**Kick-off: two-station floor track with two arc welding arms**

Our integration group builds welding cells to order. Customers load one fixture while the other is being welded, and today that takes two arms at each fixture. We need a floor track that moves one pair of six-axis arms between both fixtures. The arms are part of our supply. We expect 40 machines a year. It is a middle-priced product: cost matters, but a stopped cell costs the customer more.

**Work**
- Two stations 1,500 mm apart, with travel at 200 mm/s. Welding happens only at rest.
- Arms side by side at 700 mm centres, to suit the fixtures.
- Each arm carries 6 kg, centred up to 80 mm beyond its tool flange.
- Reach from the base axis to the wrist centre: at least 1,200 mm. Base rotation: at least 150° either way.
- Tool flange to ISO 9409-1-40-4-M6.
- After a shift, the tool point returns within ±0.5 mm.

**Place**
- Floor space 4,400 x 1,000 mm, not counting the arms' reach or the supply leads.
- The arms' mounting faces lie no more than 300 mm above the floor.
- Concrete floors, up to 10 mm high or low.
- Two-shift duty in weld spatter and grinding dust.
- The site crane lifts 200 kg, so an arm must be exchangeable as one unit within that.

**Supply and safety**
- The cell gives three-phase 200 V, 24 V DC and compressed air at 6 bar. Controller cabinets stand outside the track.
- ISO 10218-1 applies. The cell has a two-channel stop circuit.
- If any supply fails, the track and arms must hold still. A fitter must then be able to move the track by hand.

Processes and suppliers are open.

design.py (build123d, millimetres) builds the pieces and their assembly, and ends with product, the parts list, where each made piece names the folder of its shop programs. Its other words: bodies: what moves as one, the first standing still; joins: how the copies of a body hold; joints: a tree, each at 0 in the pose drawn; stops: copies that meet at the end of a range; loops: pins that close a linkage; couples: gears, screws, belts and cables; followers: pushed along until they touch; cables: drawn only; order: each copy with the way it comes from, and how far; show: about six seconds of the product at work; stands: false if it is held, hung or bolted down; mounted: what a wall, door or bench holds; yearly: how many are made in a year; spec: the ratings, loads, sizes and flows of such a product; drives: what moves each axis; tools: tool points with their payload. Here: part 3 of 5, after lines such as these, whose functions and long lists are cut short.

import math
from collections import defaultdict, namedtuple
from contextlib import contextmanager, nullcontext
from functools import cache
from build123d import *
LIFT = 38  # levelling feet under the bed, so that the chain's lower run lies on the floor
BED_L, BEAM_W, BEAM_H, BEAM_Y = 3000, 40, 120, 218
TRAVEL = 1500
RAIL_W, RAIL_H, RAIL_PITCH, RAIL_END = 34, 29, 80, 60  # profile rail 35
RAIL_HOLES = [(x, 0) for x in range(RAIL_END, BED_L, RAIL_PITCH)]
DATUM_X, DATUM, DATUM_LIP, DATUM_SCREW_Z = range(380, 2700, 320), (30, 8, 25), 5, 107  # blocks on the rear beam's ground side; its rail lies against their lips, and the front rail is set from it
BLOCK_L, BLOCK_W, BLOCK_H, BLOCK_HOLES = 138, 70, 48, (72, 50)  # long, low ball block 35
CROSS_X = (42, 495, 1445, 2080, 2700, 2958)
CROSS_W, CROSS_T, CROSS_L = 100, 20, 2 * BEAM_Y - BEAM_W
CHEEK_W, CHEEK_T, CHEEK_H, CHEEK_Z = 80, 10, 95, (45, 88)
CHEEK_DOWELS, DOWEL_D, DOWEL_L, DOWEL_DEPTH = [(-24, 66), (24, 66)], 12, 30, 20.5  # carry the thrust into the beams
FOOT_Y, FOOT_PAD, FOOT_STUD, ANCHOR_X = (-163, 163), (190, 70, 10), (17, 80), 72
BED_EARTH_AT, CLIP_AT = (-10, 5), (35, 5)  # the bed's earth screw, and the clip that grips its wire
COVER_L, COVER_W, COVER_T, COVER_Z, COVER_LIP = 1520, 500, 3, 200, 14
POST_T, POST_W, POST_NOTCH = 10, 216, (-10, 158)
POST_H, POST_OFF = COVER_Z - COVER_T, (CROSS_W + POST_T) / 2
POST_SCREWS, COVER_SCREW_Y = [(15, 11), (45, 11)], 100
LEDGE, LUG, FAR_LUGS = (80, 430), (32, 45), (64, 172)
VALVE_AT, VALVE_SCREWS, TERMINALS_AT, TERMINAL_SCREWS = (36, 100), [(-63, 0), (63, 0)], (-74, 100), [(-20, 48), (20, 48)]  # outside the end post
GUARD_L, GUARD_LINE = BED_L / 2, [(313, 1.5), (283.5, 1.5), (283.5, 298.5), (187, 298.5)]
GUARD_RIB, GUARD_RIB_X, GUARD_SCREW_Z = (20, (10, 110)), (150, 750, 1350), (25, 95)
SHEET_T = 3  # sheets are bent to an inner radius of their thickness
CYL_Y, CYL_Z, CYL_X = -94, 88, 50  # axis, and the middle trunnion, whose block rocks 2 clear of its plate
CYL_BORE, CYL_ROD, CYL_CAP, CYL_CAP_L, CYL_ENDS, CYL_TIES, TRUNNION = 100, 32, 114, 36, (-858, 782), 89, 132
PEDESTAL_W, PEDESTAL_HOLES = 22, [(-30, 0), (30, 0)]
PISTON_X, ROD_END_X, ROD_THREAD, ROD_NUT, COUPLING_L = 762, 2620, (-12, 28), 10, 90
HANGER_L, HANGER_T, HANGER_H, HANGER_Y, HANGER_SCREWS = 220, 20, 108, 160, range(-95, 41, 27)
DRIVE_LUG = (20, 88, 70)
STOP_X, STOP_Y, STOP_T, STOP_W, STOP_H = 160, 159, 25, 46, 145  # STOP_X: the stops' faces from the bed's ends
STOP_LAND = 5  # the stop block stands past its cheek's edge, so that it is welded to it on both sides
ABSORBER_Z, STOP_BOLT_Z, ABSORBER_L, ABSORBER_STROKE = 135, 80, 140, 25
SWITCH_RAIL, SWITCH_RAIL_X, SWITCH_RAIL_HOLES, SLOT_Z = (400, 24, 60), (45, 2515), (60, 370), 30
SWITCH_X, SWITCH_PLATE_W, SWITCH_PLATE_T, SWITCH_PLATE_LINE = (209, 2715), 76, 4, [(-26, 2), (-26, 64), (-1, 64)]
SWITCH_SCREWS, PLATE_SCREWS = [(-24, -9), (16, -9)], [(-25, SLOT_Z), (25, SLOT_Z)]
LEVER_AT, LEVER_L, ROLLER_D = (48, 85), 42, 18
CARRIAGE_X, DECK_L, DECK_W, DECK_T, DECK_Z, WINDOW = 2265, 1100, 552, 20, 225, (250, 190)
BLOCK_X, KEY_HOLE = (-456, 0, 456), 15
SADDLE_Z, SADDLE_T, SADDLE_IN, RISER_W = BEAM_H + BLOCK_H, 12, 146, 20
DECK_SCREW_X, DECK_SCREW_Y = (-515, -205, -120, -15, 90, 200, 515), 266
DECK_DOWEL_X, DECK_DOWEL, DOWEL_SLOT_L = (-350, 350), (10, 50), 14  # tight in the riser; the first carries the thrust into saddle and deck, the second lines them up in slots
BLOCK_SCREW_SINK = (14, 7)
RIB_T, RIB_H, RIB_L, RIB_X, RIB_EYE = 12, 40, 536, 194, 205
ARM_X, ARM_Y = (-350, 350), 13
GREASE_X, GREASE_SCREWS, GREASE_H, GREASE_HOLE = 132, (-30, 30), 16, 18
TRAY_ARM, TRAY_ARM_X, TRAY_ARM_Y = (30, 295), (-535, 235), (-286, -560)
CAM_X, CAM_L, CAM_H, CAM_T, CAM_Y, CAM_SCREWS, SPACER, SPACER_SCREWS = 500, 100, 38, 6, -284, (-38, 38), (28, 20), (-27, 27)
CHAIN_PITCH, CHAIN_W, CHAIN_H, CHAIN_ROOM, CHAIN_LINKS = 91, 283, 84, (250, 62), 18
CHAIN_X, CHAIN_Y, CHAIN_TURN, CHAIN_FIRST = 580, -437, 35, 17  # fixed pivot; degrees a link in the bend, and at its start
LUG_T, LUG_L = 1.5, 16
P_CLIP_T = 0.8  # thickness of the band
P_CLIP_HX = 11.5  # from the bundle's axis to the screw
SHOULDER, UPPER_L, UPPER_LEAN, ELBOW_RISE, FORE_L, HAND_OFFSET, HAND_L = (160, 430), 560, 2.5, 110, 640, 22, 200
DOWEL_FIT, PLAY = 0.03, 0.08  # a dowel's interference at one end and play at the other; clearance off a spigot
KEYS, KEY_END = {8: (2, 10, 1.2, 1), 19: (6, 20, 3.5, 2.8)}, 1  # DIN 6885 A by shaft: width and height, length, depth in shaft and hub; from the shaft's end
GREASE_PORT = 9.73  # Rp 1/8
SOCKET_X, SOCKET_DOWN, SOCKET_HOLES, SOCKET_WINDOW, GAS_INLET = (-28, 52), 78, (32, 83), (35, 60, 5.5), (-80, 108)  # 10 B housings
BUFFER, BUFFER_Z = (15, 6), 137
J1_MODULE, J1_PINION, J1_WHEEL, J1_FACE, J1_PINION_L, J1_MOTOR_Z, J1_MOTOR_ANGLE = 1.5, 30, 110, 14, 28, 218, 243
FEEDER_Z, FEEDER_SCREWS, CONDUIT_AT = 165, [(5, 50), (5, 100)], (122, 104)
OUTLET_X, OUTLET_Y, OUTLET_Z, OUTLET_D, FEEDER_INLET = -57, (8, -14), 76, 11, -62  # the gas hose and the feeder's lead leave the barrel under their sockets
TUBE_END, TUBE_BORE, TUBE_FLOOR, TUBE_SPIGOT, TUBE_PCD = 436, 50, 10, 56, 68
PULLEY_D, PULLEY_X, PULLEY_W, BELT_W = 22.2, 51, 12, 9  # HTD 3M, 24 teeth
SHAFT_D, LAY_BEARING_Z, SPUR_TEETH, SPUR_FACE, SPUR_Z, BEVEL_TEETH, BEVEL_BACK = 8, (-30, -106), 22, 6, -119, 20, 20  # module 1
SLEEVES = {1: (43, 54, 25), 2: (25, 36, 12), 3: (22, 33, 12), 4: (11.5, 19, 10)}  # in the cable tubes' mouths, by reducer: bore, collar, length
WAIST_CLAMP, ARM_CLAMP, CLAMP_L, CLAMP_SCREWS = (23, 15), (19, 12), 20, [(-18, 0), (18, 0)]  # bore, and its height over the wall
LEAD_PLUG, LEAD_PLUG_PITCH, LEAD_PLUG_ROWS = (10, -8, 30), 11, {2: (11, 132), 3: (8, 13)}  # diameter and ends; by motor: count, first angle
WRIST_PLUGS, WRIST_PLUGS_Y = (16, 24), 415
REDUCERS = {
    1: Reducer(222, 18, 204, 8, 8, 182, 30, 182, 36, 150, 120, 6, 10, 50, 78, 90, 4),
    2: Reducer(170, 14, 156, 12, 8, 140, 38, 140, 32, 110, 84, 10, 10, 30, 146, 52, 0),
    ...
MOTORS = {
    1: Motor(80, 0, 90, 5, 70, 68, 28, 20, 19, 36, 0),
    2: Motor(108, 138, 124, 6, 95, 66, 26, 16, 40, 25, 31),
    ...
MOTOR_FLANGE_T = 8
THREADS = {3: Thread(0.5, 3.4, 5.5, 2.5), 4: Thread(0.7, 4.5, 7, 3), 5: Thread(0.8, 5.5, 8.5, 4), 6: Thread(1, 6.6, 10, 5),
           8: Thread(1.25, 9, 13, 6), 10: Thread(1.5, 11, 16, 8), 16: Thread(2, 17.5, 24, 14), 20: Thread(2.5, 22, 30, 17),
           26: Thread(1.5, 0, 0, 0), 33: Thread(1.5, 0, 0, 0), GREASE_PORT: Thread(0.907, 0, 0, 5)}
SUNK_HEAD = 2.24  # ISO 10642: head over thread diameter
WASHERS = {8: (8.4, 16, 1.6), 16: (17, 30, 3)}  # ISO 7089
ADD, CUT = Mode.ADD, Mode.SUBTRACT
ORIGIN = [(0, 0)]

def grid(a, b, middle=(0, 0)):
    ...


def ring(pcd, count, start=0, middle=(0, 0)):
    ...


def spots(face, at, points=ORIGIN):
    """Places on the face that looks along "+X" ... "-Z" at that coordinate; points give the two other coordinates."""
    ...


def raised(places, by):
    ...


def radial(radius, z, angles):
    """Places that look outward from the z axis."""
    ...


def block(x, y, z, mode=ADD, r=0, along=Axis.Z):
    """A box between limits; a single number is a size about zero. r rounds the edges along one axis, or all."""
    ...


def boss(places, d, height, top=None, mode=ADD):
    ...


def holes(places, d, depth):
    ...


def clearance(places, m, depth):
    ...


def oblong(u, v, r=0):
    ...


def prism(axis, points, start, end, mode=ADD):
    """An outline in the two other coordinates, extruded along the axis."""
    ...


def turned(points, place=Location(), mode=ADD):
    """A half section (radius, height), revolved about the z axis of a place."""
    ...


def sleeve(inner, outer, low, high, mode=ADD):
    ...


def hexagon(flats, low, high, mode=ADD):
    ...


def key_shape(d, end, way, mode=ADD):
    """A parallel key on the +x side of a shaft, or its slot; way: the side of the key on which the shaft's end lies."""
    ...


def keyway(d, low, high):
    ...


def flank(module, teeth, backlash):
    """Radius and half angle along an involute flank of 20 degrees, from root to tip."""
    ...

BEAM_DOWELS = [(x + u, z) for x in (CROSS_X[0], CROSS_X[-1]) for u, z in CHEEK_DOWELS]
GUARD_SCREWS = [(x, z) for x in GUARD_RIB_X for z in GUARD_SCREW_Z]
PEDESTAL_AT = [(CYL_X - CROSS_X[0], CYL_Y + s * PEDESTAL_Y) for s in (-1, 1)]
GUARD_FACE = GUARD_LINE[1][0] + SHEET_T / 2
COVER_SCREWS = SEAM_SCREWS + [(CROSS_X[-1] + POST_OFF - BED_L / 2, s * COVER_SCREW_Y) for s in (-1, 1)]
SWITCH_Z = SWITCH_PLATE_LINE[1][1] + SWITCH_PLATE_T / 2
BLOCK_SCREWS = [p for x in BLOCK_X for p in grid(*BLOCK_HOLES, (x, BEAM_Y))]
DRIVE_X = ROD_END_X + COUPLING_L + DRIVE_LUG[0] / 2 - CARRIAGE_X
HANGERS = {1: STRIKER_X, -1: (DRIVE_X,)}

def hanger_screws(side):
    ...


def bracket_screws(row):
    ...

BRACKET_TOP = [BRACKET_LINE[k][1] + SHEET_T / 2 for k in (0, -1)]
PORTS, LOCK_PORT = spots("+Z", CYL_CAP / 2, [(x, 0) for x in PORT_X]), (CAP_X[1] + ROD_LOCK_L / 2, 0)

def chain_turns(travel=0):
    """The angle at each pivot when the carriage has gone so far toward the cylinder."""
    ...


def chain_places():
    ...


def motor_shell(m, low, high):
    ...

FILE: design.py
def motor_stator(k):
    m = MOTORS[k]
    with BuildPart() as stator:
        motor_shell(m, -m.stator, 0)
        if m.flange:
            sleeve(0, m.flange, -MOTOR_FLANGE_T, 0)
        boss(spots("+Z", 0), m.spigot - PLAY, 3)
        holes(spots("+Z", 3), m.shaft + 0.1, m.stator + 3)
        holes(spots("+Z", -10), (m.frame + m.shaft) / 2 + 1, m.stator - 16)
        holes(spots("+Z", 0, ring(m.pcd, 4, 45)), m.m if k == 5 else THREADS[m.m].clear, MOTOR_FLANGE_T)
    return stator.part


def motor_rotor(k):
    m = MOTORS[k]
    with BuildPart() as rotor:  # shaft, magnets, brake disc, code disc
        sleeve(m.bore, m.shaft, 3 - m.stator - m.brake - m.encoder, m.shaft_l)
        sleeve(m.bore, (m.frame + m.shaft) / 2, 6.1 - m.stator, -10.1)
        sleeve(m.bore, 0.75 * m.frame, -m.stator - 4, -m.stator - 0.2)
        sleeve(m.bore, 0.65 * m.frame, -m.stator - m.brake - 5, -m.stator - m.brake - 3.5)
        if m.bore:
            block((m.bore / 2 + 1, m.shaft / 2 + 1.5), 5, (5, m.shaft_l - 1))  # key
        else:
            key_shape(m.shaft, m.shaft_l - 4 * (k == 1), 1)
        if k == 1:
            sleeve(0, m.shaft + 5, 3.2, m.shaft_l - J1_PINION_L)  # the pinion's shoulder
    return rotor.part


def motor_brake(k):
    m = MOTORS[k]
    with BuildPart() as brake:
        motor_shell(m, -m.stator - m.brake, -m.stator)
        holes(spots("+Z", -m.stator), 0.75 * m.frame + 2, 4.2)
        holes(spots("+Z", -m.stator), m.shaft + 1, m.brake)
        if k == 5:  # outlets of its two flying leads
            for s in (-1, 1):
                block(12, (s * (m.frame / 2 - 1), s * (m.frame / 2 + 6)), (-m.stator - 11, -m.stator - 1))
    return brake.part


def motor_encoder(k):
    m = MOTORS[k]
    top = -m.stator - m.brake
    with BuildPart() as encoder:
        turned([(m.bore / 2, top - m.encoder), (0.45 * m.frame, top - m.encoder, 2), (0.45 * m.frame, top), (0.45 * m.frame - 2, top),
                (0.45 * m.frame - 2, top - m.encoder + 2), (m.bore / 2, top - m.encoder + 2)])
        if k < 5:  # keyed sockets for power and encoder; on J4, the outlets of flying leads
            for s in (-1, 1):
                block((s * 0.24 * m.frame, s * 0.4 * m.frame), 12, (top - m.encoder - 11, top - m.encoder + 1))
    return encoder.part


def make_pulley():
    with BuildPart() as pulley:
        sleeve(SHAFT_D, PULLEY_D, 0, PULLEY_W)
        for z in (0, PULLEY_W - 1):
            sleeve(SHAFT_D, 26, z, z + 1)
        keyway(SHAFT_D, 0, PULLEY_W)
        holes(radial(PULLEY_D / 2, PULLEY_W / 2, [0]), 3, PULLEY_D / 2)
    return pulley.part


def belt(span):
    with BuildPart() as loop:
        with BuildSketch(Plane.XY.offset((PULLEY_W - BELT_W) / 2)):
            with Locations((span / 2, 0)):
                SlotCenterToCenter(abs(span), PULLEY_D + 2.6)
                SlotCenterToCenter(abs(span), PULLEY_D, mode=CUT)
        extrude(amount=BELT_W)
    return loop.part


def make_bevel_gear():
    """A mitre gear of module 1, with the apex of its cones at the origin."""
    pitch, lean, toe = BEVEL_TEETH / 2, math.sqrt(0.5), 0.72
    back = pitch / lean
    side = [(r * math.cos(a) - back, r * math.sin(a)) for r, a in flank(1, BEVEL_TEETH / lean, 0.14)]
    side = [(-1.6, side[0][1])] + side[1:]
    heel = [Vector(pitch + h * lean, w, pitch - h * lean) for h, w in side + [(h, -w) for h, w in side[::-1]]]
    tooth = Solid.make_loft([Wire.make_polygon(heel), Wire.make_polygon([p * toe for p in heel])], True)
    root = (pitch - 1.25 * lean, pitch + 1.25 * lean)
    with BuildPart() as gear:
        turned([(SHAFT_D / 2, root[1] * 0.7), (root[0] * 0.7, root[1] * 0.7), (root[0] * 1.03, root[1] * 1.03), (8, 13), (8, BEVEL_BACK), (SHAFT_D / 2, BEVEL_BACK)])
        with PolarLocations(0, BEVEL_TEETH):
            add(tooth)
        keyway(SHAFT_D, 0, BEVEL_BACK)
        holes(radial(8, 16, [0]), 3, 8)
    return gear.part


def bearing_ring(bore, outside, wide, outer):
    """One ring of a ball bearing; the outer one takes the balls and shields."""
    a, b = bore / 2, outside / 2
    land = a + 0.325 * (b - a)
    with BuildPart() as race:
        if outer:
            turned([(land + 0.2, 0), (b, 0, 0.3), (b, wide, 0.3), (land + 0.2, wide)])
        else:
            turned([(a, 0, 0.3), (land, 0), (land, wide), (a, wide, 0.3)])
    return race.part


def lip_seal(bore, outside, wide):
    a, b = bore / 2, outside / 2 + 0.12  # its rubber jacket is oversize
    with BuildPart() as seal:
        turned([(a + 1, 0), (b, 0), (b, wide), (b - 2, wide), (b - 2, 2), (a + 3, 2), (a + 2, wide - 1), (a, wide - 1), (a, wide - 2)])
    return seal.part


def make_lifting_eye():
    with BuildPart() as eye:  # DIN 580 M10
        turned([(0, -17), (5, -17), (5, 0), (12.5, 0), (12.5, 4), (8, 9), (0, 9)])
        with Locations(Pos(0, 0, 25) * Rot(90, 0, 0)):
            Torus(17.5, 5)
    return eye.part


def make_socket_housing():
    with BuildPart() as housing:
        block(43, 93, (0, 4), r=4)
        block(43, 73, (4, 26), r=5)
        block(30, 60, (14, 26), CUT, 3)
        for s in (-1, 1):  # locking levers
            prism("X", [(-30, 10, 4), (30, 10, 4), (34, 34, 4), (18, 38, 4), (0, 22), (-18, 38, 4), (-34, 34, 4)], *sorted((s * 22, s * 24.5)))
        boss(spots("+X", -26, [(-20, 16), (20, 16)]), 8, 9)
        boss(spots("-X", 26, [(-20, 16), (20, 16)]), 8, 9)
        clearance(spots("+Z", 4, grid(*SOCKET_HOLES)), 4, 4)
    return housing.part


PLUG_OUTLET = (0, -66, 54)


def make_plug_hood():
    with BuildPart() as hood:
        prism("X", [(-36.5, 26), (36.5, 26), (36.5, 76, 26), (-36.5, 76, 6)], -21.5, 21.5)
        fillet([e for e in hood.edges() if abs(e.center().X) > 21 and e.center().Z > 27], 4)
        block(30, 60, (14, 26), r=3)
        boss(spots("-Y", -36, [(0, PLUG_OUTLET[2])]), 34, 20)
        boss(spots("-Y", -56, [(0, PLUG_OUTLET[2])]), 38, 10, 30)
    return hood.part


def harness_sleeve(k):
    (bore, collar, length), outside = SLEEVES[k], REDUCERS[k].tube - 1.7
    with BuildPart() as bush:  # keeps the harness off the tube's edge, and lets it twist
        turned([(bore / 2, -length), (outside / 2, -length), (outside / 2, 0), (collar / 2, 0), (collar / 2, 3), (bore / 2, 3, 2)])
    return bush.part


def harness_clamp(bore, high):
    with BuildPart() as clamp:
        block(2 * CLAMP_SCREWS[1][0] + 12, CLAMP_L, (0, 2 * high), r=3, along=Axis.Y)
        holes(spots("+Y", CLAMP_L / 2, [(0, high)]), bore, CLAMP_L)
        holes(spots("-Z", 0, CLAMP_SCREWS), 5, 2 * high)
    return clamp.part


def plug_row(k):
    """Where the in-line plugs lie round a motor."""
    (count, start), circle = LEAD_PLUG_ROWS[k], MOTORS[k].frame + LEAD_PLUG[0] + 4
    return [ring(circle, 1, start + math.degrees(2 * i * LEAD_PLUG_PITCH / circle))[0] for i in range(count)]


def lead_plugs(points, way):
    """Keyed in-line plugs, each about its lead."""
    d, back, front = LEAD_PLUG
    places = spots("+Z" if way > 0 else "-Z", way * back, points)
    boss(places, d, front - back)
    boss(places, 6, front - back, mode=CUT)


def motor_plugs(k):
    with BuildPart() as row:  # tied round the motor's brake; parted, they pass through its shaft one by one
        sleeve(MOTORS[k].frame, MOTORS[k].frame + 6, 0, -LEAD_PLUG[1])
        lead_plugs(plug_row(k), -1)
    return row.part


def make_wrist_plugs():
    with BuildPart() as holder:  # a rubber disc holds them in the forearm's mouth
        sleeve(0, TUBE_BORE + 0.4, 0, 10)
        lead_plugs(grid(*WRIST_PLUGS), 1)
    return holder.part


def make_grommet():
    with BuildPart() as grommet:
        turned([(2.5, -10), (OUTLET_D / 2 + 0.15, -10), (OUTLET_D / 2 + 0.15, 0), (OUTLET_D / 2 + 3, 0), (OUTLET_D / 2 + 3, 8, 1.5), (2.5, 8)])
    return grommet.part


def make_buffer():
    with BuildPart() as buffer:
        turned([(0, -10), (2.5, -10), (2.5, 0), (BUFFER[0] / 2, 0), (BUFFER[0] / 2, BUFFER[1], 1), (0, BUFFER[1])])
    return buffer.part


def make_grease_nipple():
    half = GREASE_PORT / 2
    with BuildPart() as nipple:  # DIN 71412 A
        with BuildSketch():
            RegularPolygon(5.5, 6, major_radius=False, rotation=30)
        extrude(amount=3)
        turned([(0, -5.5), (half - 0.6, -5.5), (half, -4.9), (half, 1), (3, 3), (2.45, 4.4), (2.45, 5.8), (3.25, 6.8), (3.25, 7.9), (1.6, 10.5), (0, 10.5)])
        holes(spots("+Z", 10.5), 2, 0.5)
        with Locations((0, 0, 9.6)):
            Sphere(0.9)  # the ball that closes it
        holes(spots("-Z", -5.5), 2.5, 8.5)
    return nipple.part


def make_outlet_plug():
    with BuildPart() as plug:  # DIN 906
        sleeve(0, GREASE_PORT, -8, 0)
        hexagon(THREADS[GREASE_PORT].key, -4, 0, CUT)
    return plug.part


def make_gas_inlet():
    with BuildPart() as union:
        boss(spots("+Z", -14), 16, 14)
        hexagon(22, 0, 6)
        boss(spots("+Z", 6), 15, 5)
        holes(spots("+Z", 11), 6, 25)
    return union.part


def make_grease_plug():
    with BuildPart() as plug:  # DIN 908 M26 x 1.5
        turned([(0, 4), (15, 4), (15.5, 3.5), (15.5, 0), (13, 0), (13, -16), (0, -16)])
        hexagon(12, -5, 4, CUT)
    return plug.part


def make_plug_ring():
    with BuildPart() as washer:  # DIN 7603
        sleeve(26.2, 31, 0, 2)
    return washer.part


def make_wire_feeder():
    with BuildPart() as feeder:  # origin on its seat, above the J3 axis
        block((-14, 54), (-62, 112), (0, 8), r=4)
        prism("X", [(-139, 2, 4), (-139, 56, 8), (-52, 56), (-46, 50), (56, 50, 4), (56, 26), (22, 2)], -53, -6)  # conduit cover
        block((-31, -29), (-140, -52), (54, 58), CUT)
        block((-31, -29), (-141, -137), (0, 58), CUT)
        block((-54, -46), (-44, 36), (20, 34), CUT, 5, Axis.X)
        for y in (-32, 20):
            block((-48, -14), (y, y + 34), (50, 58), r=3)
            boss(spots("-X", -46, [(y + 2, 46)]), 12, 11)
        prism("X", [(22, 3), (22, -38, 12), (-18, -66, 20), (-76, -66, 20), (-76, 3)], -44, 44)  # gear case
        boss(spots("-X", -44, [(-40, -34)]), 60, 12)  # motor
        boss(spots("-X", -44, [(8, -36)]), 30, 22)  # gas valve
        boss(spots("-X", -66, [(8, -36)]), 12, 8)
        block((OUTLET_X - 8, -40), (OUTLET_Y[1] - 8, OUTLET_Y[1] + 8), (-50, -38))
        boss(spots("+Z", FEEDER_INLET, [(OUTLET_X, y) for y in OUTLET_Y]), 14, 22)  # push-in gas fitting, and socket of the lead
        block((16, 54), (-60, 110), (8, 38), r=4)  # four-roll drive
        boss(spots("-X", 16, [(y, 26) for y in (-28, 20, 75)]), 30, 5)
        for y, knob in ((-38, -49), (40, 98)):
            block((22, 52), (y, y + 48), (38, 52), r=5, along=Axis.X)  # pressure arm and its knob
            turned([(0, 38), (5, 38), (5, 54), (12, 56), (12, 75), (9, 77), (9, 84), (4, 84), (4, 80), (0, 80)], Pos(42, knob, 0))
        boss(spots("+Y", 110, [(34, 22)]), 18, 22, 12)  # wire outlet and inlet
        boss(spots("-Y", -60, [(34, 22)]), 16, 36, 12)
        block((-40, 0), (80, 110), (0, 5))
        prism("X", oblong((78, 124), (0, 30), 8), -40, -34)  # eye for the torch cable
        holes(spots("-X", -40, [(101, 16)]), 18, 6)
        clearance(spots("+Z", 8, FEEDER_SCREWS), 6, 8)
    return feeder.part


# ================================================================ Standard parts
def cap_screw(m, length):
    t = THREADS[m]
    with BuildPart() as screw:  # ISO 4762
        turned([(0, -length), (m / 2, -length), (m / 2, 0), (t.head / 2, 0), (t.head / 2, m), (0, m)])
        hexagon(t.key, m / 2, m, CUT)
    return screw.part


def sunk_screw(m, length):
    with BuildPart() as screw:  # ISO 10642
        turned([(0, -length), (m / 2, -length), (m / 2, (1 - SUNK_HEAD) * m / 2), (SUNK_HEAD * m / 2, 0), (0, 0)])
        hexagon(0.62 * m, -0.45 * m, 0, CUT)
    return screw.part


def set_screw(m, length):
    with BuildPart() as screw:  # ISO 4026
        turned([(0, -length), (m / 3, -length), (m / 2, m / 6 - length), (m / 2, 0), (0, 0)])
        hexagon(m / 2, -m / 2, 0, CUT)
    return screw.part


def make_board_screw():
    with BuildPart() as screw:
        turned([(0, -9.5), (1.45, -9.5), (1.45, 0), (2.8, 0), (2.8, 2.2, 1), (0, 2.2)])
    return screw.part


def make_stop_bolt():
    with BuildPart() as bolt:  # ISO 4017
        boss(spots("-Z", 0), 16, 100)
        hexagon(24, 0, 10)
    return bolt.part


def nut(m, high):
    with BuildPart() as body:  # ISO 4032
        hexagon(THREADS[m].head, 0, high)
        holes(spots("+Z", high), m, high)
    return body.part


def lock_nut(m, high, overall):
    with BuildPart() as body:  # ISO 10511
        add(nut(m, high))
        turned([(m / 2, high), (0.47 * THREADS[m].head, high), (0.4 * THREADS[m].head, overall), (m / 2, overall)])
    return body.part


def washer(bore, outside, thick):
    with BuildPart() as disc:  # ISO 7089
        sleeve(bore, outside, 0, thick)
    return disc.part

def make_key():
    wide, long, _, _ = KEYS[SHAFT_D]
    with BuildPart() as key:  # DIN 6885 A
        with BuildSketch():
            SlotOverall(long, wide)
        extrude(amount=wide)
        chamfer(key.faces().sort_by(Axis.Z)[0].edges() + key.faces().sort_by(Axis.Z)[-1].edges(), 0.2)
    return key.part


def dowel(d, length):
    with BuildPart() as pin:  # ISO 2338
        boss(spots("+Z", 0), d, length)
        chamfer(pin.edges().filter_by(GeomType.CIRCLE), d / 10)
    return pin.part


# ================================================================ Where each copy stands, in the order of assembly
PLACES, BODIES, ORDER = defaultdict(list), defaultdict(list), [[]]
JOINS, JOINTS, COUPLES, DRIVES, FOLLOWERS, STOPS, TOOLS, CABLES = ([] for _ in range(8))
BED, CAR = Pos(0, 0, LIFT), Pos(CARRIAGE_X, 0, LIFT)
UP, ALONG, ACROSS = Vector(0, 0, 1), Vector(1, 0, 0), Vector(0, 1, 0)
FLIP, EARTH = Rot(180, 0, 0), "green-yellow plastic"


def xyz(v):
    return [round(c, 5) + 0 for c in v]


def axis_of(place):
    return Plane(place).z_dir


def on(frame, face, at, points=ORIGIN):
    return [frame * p for p in spots(face, at, points)]


def stand(piece, body, place):
    PLACES[piece].append(place)
    BODIES[body].append(f"{piece}-{len(PLACES[piece])}")
    return BODIES[body][-1]


def step(names, way, travel, **words):
    ORDER[-1].append({"put": names, **(words or {"from": xyz(way), "travel": travel})})
    return names


def fit(piece, body, places, way=None, travel=60, join=None, **words):
    """Copies of one piece, put in along their own axis unless a way is given; join: (to which copy, how)."""
    names = step([stand(piece, body, p) for p in places], way or axis_of(places[0]), travel, **words)
    JOINS.extend([name, *join] for name in names if join)
    return names


def screws(size, body, places):
    return fit(size, body, places, travel=float(size.rpartition("x")[2]) + 12)


def unit(place, parts, way=None, travel=60):
    return step([stand(piece, body, place) for piece, body in parts], way or axis_of(place), travel)


@contextmanager
def aside(name, way, travel):
    """What is fitted inside is built aside, and put in as one."""
    ORDER.append([])
    yield
    steps = ORDER.pop()
    ORDER[-1].append({"group": name, "steps": steps})
    step(["@" + name], way, travel)


def joint(name, fixed, moves, place, span=None, kind="hinge", **words):
    JOINTS.append({"name": name, "type": kind, "on": fixed, "moves": moves, "at": xyz(place.position), "axis": xyz(axis_of(place)), **({"range": span} if span else {}), **words})
    return name


def couple(follows, drive, ratio, between, **words):
    COUPLES.append({"follows": follows, "drive": drive, "ratio": ratio, "between": between, **words})


def bearing(size, place, housing, shaft, way=None, how=("glue", "glue")):
    """housing, shaft: (body, copy) that holds each ring; how: pressed, or slid on with retaining compound, so that no force passes through the balls."""
    rings = unit(place, [(f"Bearing {size} outer ring", housing[0]), (f"Bearing {size} inner ring", shaft[0])], way, 40)
    JOINS.extend([name, holder[1], word] for name, holder, word in zip(rings, (housing, shaft), how))  # shafts of 8 k5 take bearings with C3 play, and are drawn as 8


def earth(body, place):
    fit("Earth lug", body, [place], travel=20)
    screws("Earth screw M5x10", body, raised([place], LUG_T))


def way_through(d, corners):
    """Straights between corners (body, point), with bends of four diameters."""
    ways = [(b[1] - a[1]).normalized() for a, b in zip(corners, corners[1:])]
    cuts = [0, *(4 * d * math.tan(math.radians(a.get_angle(b)) / 2) for a, b in zip(ways, ways[1:])), 0]
    room = [min(((b[1] - a[1]).length - 1) / max(u + v, 1), 1) for a, b, u, v in zip(corners, corners[1:], cuts, cuts[1:])]
    points = [(*corners[0], ways[0])]
    for k, (body, p) in enumerate(corners[1:-1], 1):
        cut = cuts[k] * min(room[k - 1], room[k])
        points += [(body, p - ways[k - 1] * cut, ways[k - 1]), (body, p + ways[k] * cut, ways[k])] if cut > 1 else [(body, p, ways[k])]
    return [[body, xyz(p), xyz(w)] for body, p, w in points + [(*corners[-1], ways[-1])]]


def via(body, frame, *points):
    return [(body, (frame * Pos(*p)).position) for p in points]


def abreast(corners, side):
    """The way of one lead in a bundle that follows the corners; side: from the bundle's middle to the lead, at the start."""
    ways, lane = [(b[1] - a[1]).normalized() for a, b in zip(corners, corners[1:])], []
    for (body, p), a, b in zip(corners, ways[:1] + ways, ways + ways[-1:]):
        side -= a * side.dot(a + b) / a.dot(a + b)
        lane.append((body, p + side))
    return lane


def cable(d, finish, corners):
    CABLES.append({"d": d, "finish": finish, "through": way_through(d, corners)})


STOP_OFF = CHEEK_W / 2 + STOP_LAND
STOP_FACE = CROSS_X[0] + STOP_OFF


def at_stop(end, x, z):
    """A place that looks inward, x from that end of the bed."""
    return on(BED, "-X", BED_L - x, [(STOP_Y, z)]) if end else on(BED, "+X", x, [(STOP_Y, z)])


def fit_beam(piece, side):
    bar, = fit(piece, "bed", [BED * Pos(0, side * BEAM_Y, 0)])
    fit("Dowel", "bed", on(BED, "-Y" if side > 0 else "+Y", side * (CROSS_L / 2 + DOWEL_DEPTH), BEAM_DOWELS), join=(bar, "press"))


def fit_bed():
    fit_beam("Front beam", 1)
    for k, x in enumerate(CROSS_X):
        here, end = BED * Pos(x, 0, 0), k in (0, len(CROSS_X) - 1)
        with aside(f"cross member {k + 1}", -ACROSS, 150):
            plate, = fit("Cross plate" if k else "Trunnion plate", "bed", [here])
            cheeks = fit("Cross cheek", "bed", [here * Rot(0, 0, a) * spots("-Y", CROSS_L / 2, [(0, CROSS_T)])[0] for a in (0, 180)], UP, join=(plate, "weld"))
            if end:
                stop, = fit("Stop block", "bed", on(here, "+X", -STOP_OFF if k else STOP_OFF - STOP_T, [(STOP_Y, CROSS_T)]), UP, join=(plate, "weld"))
                JOINS.append([stop, cheeks[0], "weld"])
        screws("Sunk screw M10x30", "bed", on(here, "-Y", CROSS_L / 2 - CHEEK_T, [(0, z) for z in CHEEK_Z]))
    with aside("rear beam", -ACROSS, 60):
        fit_beam("Rear beam", -1)
    screws("Sunk screw M10x30", "bed", on(BED, "+Y", CHEEK_T - CROSS_L / 2, [(x, z) for x in CROSS_X for z in CHEEK_Z]))
    feet = [(x, y) for x in CROSS_X[1:-1] for y in FOOT_Y]
    fit("Levelling foot", "bed", spots("+Z", 0, feet), -UP)
    fit("Thin nut M20", "bed", on(BED, "+Z", CROSS_T, feet))
    for k, way in enumerate((ALONG, -ALONG)):
        with aside(f"stop bolt {k + 1}", way, 50):
            fit("Stop bolt", "bed", at_stop(k, STOP_X - 10, STOP_BOLT_Z))
            fit("Nut M16", "bed", at_stop(k, STOP_FACE, STOP_BOLT_Z), -way, 80)
    fit("Datum block", "bed", on(BED, "-Y", -CROSS_L / 2, [(x, BEAM_H) for x in DATUM_X]), ACROSS)
    screws("Screw M6x16", "bed", on(BED, "+Y", DATUM[1] - CROSS_L / 2, [(x, DATUM_SCREW_Z) for x in DATUM_X]))
    for s in (1, -1):
        fit("Rail", "bed", [BED * Pos(0, s * BEAM_Y, BEAM_H)])
        screws("Screw M8x30", "bed", on(BED * Pos(0, s * BEAM_Y, BEAM_H), "+Z", RAIL_H - 12, RAIL_HOLES))
    for x in BLOCK_X:
        fit("Ball block", "carriage", on(CAR, "+Z", BEAM_H, [(x, BEAM_Y), (x, -BEAM_Y)]), ALONG, BED_L - CARRIAGE_X - x + BLOCK_L)
    for s, piece in ((1, "Front saddle"), (-1, "Rear saddle")):
        with aside(piece.lower(), UP, 150):
            if s < 0:
                lug, = fit("Drive lug", "carriage", on(CAR, "+X", DRIVE_X - DRIVE_LUG[0] / 2, [(CYL_Y, CYL_Z)]))
            fit("Hanger", "carriage", [CAR * Pos(x, s * HANGER_Y, SADDLE_Z) * Rot(0, 0, 180 * (x < 0)) * spots("-Y", HANGER_T / 2)[0] for x in HANGERS[s]], join=s < 0 and (lug, "weld"))
            fit(piece, "carriage", on(CAR, "+Z", SADDLE_Z))
            screws("Sunk screw M10x30", "carriage", on(CAR, "+Z", SADDLE_Z + SADDLE_T, hanger_screws(s)))
            fit("Grease distributor", "carriage", [CAR * Pos(GREASE_X, s * DECK_SCREW_Y, SADDLE_Z) * Rot(0, 0, 90 - 90 * s) * FLIP])
            screws("Screw M5x25", "carriage", on(CAR, "-Z", SADDLE_Z - GREASE_H, [(GREASE_X + u, s * DECK_SCREW_Y) for u in GREASE_SCREWS]))
        screws("Screw M8x16", "carriage", on(CAR, "+Z", SADDLE_Z + SADDLE_T - BLOCK_SCREW_SINK[1], [(x, s * y) for x, y in BLOCK_SCREWS]))
        lane, rail, z = s * DECK_SCREW_Y, s * BEAM_Y, SADDLE_Z - 12  # a grease line to each block
        cable(4, "white plastic", via("carriage", CAR, (GREASE_X, lane - s * 10, z), (GREASE_X, rail, z), (BLOCK_L / 2, rail, z)))
        for way, x in zip((-1, 1), BLOCK_X[::2]):
            end = x - way * BLOCK_L / 2
            cable(4, "white plastic", via("carriage", CAR, (GREASE_X + way * 38, lane, z), (end - way * 180, lane, z), (end - way * 130, rail, z), (end, rail, z)))
    joint("track", "bed", "carriage", on(CAR, "+X", 0, [(0, BEAM_H + RAIL_H / 2)])[0], [-TRAVEL, 0], "slide")


CYLINDER = BED * Pos(CYL_X, CYL_Y, CYL_Z)
VALVE, TERMINALS = on(BED, "+X", CROSS_X[-1] + POST_OFF + POST_T / 2, [VALVE_AT, TERMINALS_AT])
BED_EARTH = BED * Pos(CROSS_X[3] + BED_EARTH_AT[0], BED_EARTH_AT[1], CROSS_T)
CLIP = BED * Pos(CROSS_X[3] + CLIP_AT[0], CLIP_AT[1], CROSS_T) * Rot(0, 0, -90)
SENSORS = [CYLINDER * Pos(PISTON_X - CYL_X - t, CYL_TIES / 2, -CYL_TIES / 2) for t in (TRAVEL, 0)]
SWITCHES = [BED * Pos(x, -BEAM_Y - BEAM_W / 2, 0) for x in SWITCH_X]


def fit_drive():
    in_line = lambda x: on(BED, "+X", x, [(CYL_Y, CYL_Z)])
    pedestals = [BED * Pos(CROSS_X[0] + x, y, CROSS_T) for x, y in PEDESTAL_AT]
    with aside("cylinder", -ALONG, 2900):  # it can rock a little in its pedestals and its floating joint
        barrel_copy, rod = step([stand("Cylinder body", "bed", CYLINDER), stand("Cylinder rod", "carriage", BED * Pos(PISTON_X, CYL_Y, CYL_Z))], UP, 60)
        fit("Rod nut", "carriage", in_line(ROD_END_X - ROD_NUT))
        fit("Floating joint", "carriage", in_line(ROD_END_X))
        for place, way in zip(pedestals, (-ACROSS, ACROSS)):
            fit("Trunnion pedestal", "bed", [place], way)
        fit("Throttle", "bed", [CYLINDER * port * Rot(0, 0, turn) for port, turn in zip(PORTS, (0, 180))])
        fit("Piston sensor", "bed", SENSORS, ACROSS, join=(barrel_copy, "clamp"))
    screws("Screw M10x30", "bed", [p for place in pedestals for p in on(place, "+Z", 14, PEDESTAL_HOLES)])
    fit("Lock nut M20x1.5", "carriage", in_line(ROD_END_X + COUPLING_L + DRIVE_LUG[0]))
    DRIVES.append({"joint": "track", "by": [barrel_copy, rod], "rated": 4200, "peak": 4700, "speed": 200})
    for k, way in enumerate((-ALONG, ALONG)):
        name, button = f"absorber {k + 1}", at_stop(k, STOP_X + ABSORBER_STROKE * (1 - k), ABSORBER_Z)[0]
        _, plunger = step([stand("Absorber body", "bed", at_stop(k, STOP_X - ABSORBER_L - 15, ABSORBER_Z)[0]), stand("Absorber plunger", name, button)], way, 200)
        fit("Absorber nut", "bed", at_stop(k, STOP_FACE - STOP_T - 8, ABSORBER_Z), way, 80)
        joint(name, "bed", name, button, [(k - 1) * ABSORBER_STROKE, k * ABSORBER_STROKE], "slide")
        FOLLOWERS.append({"joint": name, "between": [plunger, f"Hanger-{k + 1}"], "toward": 1})
        STOPS.append({"joint": "track", "at": (k - 1) * TRAVEL, "between": [f"Hanger-{k + 1}", f"Stop bolt-{k + 1}"]})
    earth("bed", BED_EARTH)
    unit(CLIP, [("P-clip band", "bed"), ("P-clip liner", "bed")])
    screws("Screw M5x10", "bed", on(CLIP, "+Z", 2 * P_CLIP_T + 0.2, [(P_CLIP_HX, 0)]))


def fit_covers():
    for k in (0, 1, 2, 3, 5):
        way = 1 if k in (2, 5) else -1
        x = CROSS_X[k] + way * POST_OFF
        with aside(f"post {k + 1}", UP, 200):
            post, = fit({2: "Seam post", 5: "End post"}.get(k, "Cover post"), "bed", on(BED, "+X", x - POST_T / 2))
            if k == 0:
                fit("Post lug", "bed", [BED * Pos(x - POST_T / 2, (POST_W - LUG[1]) / 2, 0) * Rot(0, 0, 180)], -ALONG, join=(post, "weld"))
            if k == 2:
                fit("Seam ledge", "bed", [BED * Pos(x, 0, POST_H - POST_T)], join=(post, "weld"))
            if k == 5:
                fit("Post lug", "bed", [BED * Pos(x + POST_T / 2, s * FAR_LUGS[0], FAR_LUGS[1]) for s in (-1, 1)], ALONG, join=(post, "weld"))
        screws("Screw M8x25", "bed", on(BED, "+X" if way > 0 else "-X", x + way * POST_T / 2, POST_SCREWS))
    for piece, place, points in (("Valve set", VALVE, VALVE_SCREWS), ("Terminal box", TERMINALS, TERMINAL_SCREWS)):
        fit(piece, "bed", [place])
        screws("Screw M5x16", "bed", on(place, "+Z", 6, points))
    for turn in (180, 0):
        seam = BED * Pos(BED_L / 2, 0, COVER_Z) * Rot(0, 0, turn)
        fit("Cover", "bed", [seam])
        screws("Sunk screw M4x12", "bed", on(seam, "+Z", 0, COVER_SCREWS))


TRAY = CAR * Pos(0, 0, DECK_Z)


def fit_carriage():
    for s, side in ((1, "front"), (-1, "rear")):
        with aside(f"{side} riser", UP, 60):
            bar, = fit("Riser", "carriage", on(CAR, "+Z", SADDLE_Z + SADDLE_T, [(0, s * DECK_SCREW_Y)]))
            fit("Deck dowel", "carriage", on(CAR, "+Z", SADDLE_Z + 1, [(x, s * DECK_SCREW_Y) for x in DECK_DOWEL_X]), join=(bar, "press"))
    with aside("deck", UP, 60):
        deck, = fit("Deck", "carriage", on(TRAY, "+Z", -DECK_T))
        fit("Deck rib", "carriage", [on(TRAY, "+X", x + s * RIB_X - RIB_T / 2)[0] for x in ARM_X for s in (-1, 1)], UP, join=(deck, "weld"))
        fit("Tray arm", "carriage", on(TRAY, "+Z", -DECK_T, [(x, 0) for x in TRAY_ARM_X]), -ACROSS, join=(deck, "weld"))
    screws("Screw M8x55", "carriage", on(TRAY, "+Z", 0, [(x, DECK_SCREW_Y) for x in DECK_SCREW_X] + [(DECK_SCREW_X[-1], -DECK_SCREW_Y)]))
    pressed = math.degrees(math.acos((SADDLE_Z - CAM_H - ROLLER_D / 2 - LEVER_AT[1]) / LEVER_L))
    for k, place in enumerate(SWITCHES):
        rail, spacer, name = BED * Pos(SWITCH_RAIL_X[k], -BEAM_Y - BEAM_W / 2, 0), CAR * Pos((2 * k - 1) * CAM_X, CAM_Y, SADDLE_Z), f"switch lever {k + 1}"
        fit("Cam spacer", "carriage", [spacer], -ACROSS)
        screws("Screw M5x30", "carriage", on(spacer, "-Z", -SPACER[1], [(x, -DECK_SCREW_Y - CAM_Y) for x in SPACER_SCREWS]))
        cam, = fit("Switch cam", "carriage", on(spacer, "-Y", 0))
        screws("Screw M5x16", "carriage", on(spacer, "-Y", -CAM_T, [(x, -SPACER[1] / 2) for x in CAM_SCREWS]))
        fit("Switch rail", "bed", [rail], -ACROSS)
        for at in PLATE_SCREWS:
            fit("Slot nut", "bed", on(place, "-Y", 4 - SWITCH_RAIL[1], [at]), ALONG, 320)
        screws("Screw M5x20", "bed", on(rail, "-Y", -10, [(x, SLOT_Z) for x in SWITCH_RAIL_HOLES]))
        pivot = place * Pos(LEVER_AT[0], -41, LEVER_AT[1])
        with aside(f"switch {k + 1}", -ACROSS, 80):
            fit("Switch plate", "bed", [place])
            _, lever = step([stand("Limit switch", "bed", place), stand("Switch lever", name, pivot * Rot(0, k * pressed, 0))], UP, 60)
            screws("Screw M4x35", "bed", on(place, "+Z", SWITCH_Z + 31, SWITCH_SCREWS))
        screws("Screw M5x16", "bed", on(place, "-Y", -SWITCH_RAIL[1] - SWITCH_PLATE_T, PLATE_SCREWS))
        joint(name, "bed", name, on(pivot, "+Y" if k else "-Y", 0)[0], [-k * pressed, 60 - k * pressed])
        FOLLOWERS.append({"joint": name, "between": [lever, cam], "toward": -1})
    fit("Tray", "carriage", [TRAY])
    tongues = on(TRAY, "+Z", SHEET_T, [(x, -DECK_SCREW_Y) for x in DECK_SCREW_X[:-1]])
    fit("Washer M8", "carriage", tongues)
    screws("Screw M8x60", "carriage", raised(tongues, WASHERS[8][2]))
    screws("Sunk screw M4x12", "carriage", on(TRAY, "+Z", SHEET_T, [(x, y) for x in TRAY_ARM_X for y in TRAY_ARM_Y]))


CHAIN = chain_places()


def fit_chain():
    fit("Chain bracket", "carriage", [TRAY * Pos(0, CHAIN_Y, 0)])
    fit("Chain moving end", "carriage", CHAIN[-1:])
    floor = CHAIN[-1].position.Z - CHAIN_ROOM[1] / 2 - LIFT - DECK_Z
    for row, size, over, under in ((0, "Screw M8x25", floor, BRACKET_TOP[0] - SHEET_T), (1, "Screw M8x16", BRACKET_TOP[1], 0)):
        screws(size, "carriage", on(TRAY, "+Z", over, bracket_screws(row)))
        fit("Lock nut M8", "carriage", on(TRAY, "-Z", under, bracket_screws(row)), travel=20)
    links = [stand("Chain link", f"chain link {k + 1}", place) for k, place in enumerate(CHAIN[:-1])]
    for link in links[::-1]:
        step([link], None, 0, in_place="threaded")  # the links snap onto each other
    fit("Chain fixed end", "bed", CHAIN[:1], in_place="threaded")  # snaps on, and is anchored to the floor beside the bed
    for body, place, end, way in (("bed", CHAIN[0] * Rot(0, 180, 0), "fixed", ALONG), ("carriage", CHAIN[-1], "moving", UP)):
        fit("Strain relief", body, [place * Pos(CHAIN_PITCH / 2 + 8, 0, 0)], way, 150, (f"Chain {end} end-1", "clamp"))
    for k, turn in enumerate(chain_turns()[:-1]):
        joint(f"chain {k + 1}", f"chain link {k}" if k else "bed", f"chain link {k + 1}", on(CHAIN[k], "+Y", 0)[0], [-3 - turn, CHAIN_TURN + 5 - turn], limp=True)


def fit_guard():
    for k in range(2):
        here = BED * Pos(k * GUARD_L, 0, 0)
        with aside(f"guard {k + 1}", ACROSS, 200):
            sheet, = fit("Guard", "bed", [here])
            fit("Guard rib", "bed", [here * Pos(x, 0, 0) for x in GUARD_RIB_X], -ACROSS, join=(sheet, "weld"))
        screws("Screw M8x60", "bed", on(here, "+Y", GUARD_FACE, GUARD_SCREWS))


# Range from the pose as drawn, ratio of the reducer, rated and peak N m at the joint, degrees a second.
# Within these ranges the controllers' interference zones keep each arm clear of itself, the other arm and the guard.
# The payload is 6 kg with its centre up to 80 from the flange: 20 N m on J4 and J5.
AXES = {1: ([-170, 170], 32.5, 240, 720, 170), 2: ([-155 - UPPER_LEAN, 90 - UPPER_LEAN], -119, 410, 1000, 190), 3: ([-85, 180], -119, 240, 600, 190),
        4: ([-190, 190], -100, 22, 54, 370), 5: ([-50, 190], -100, 22, 54, 375), 6: ([-400, 400], -50, 10, 23, 600)}
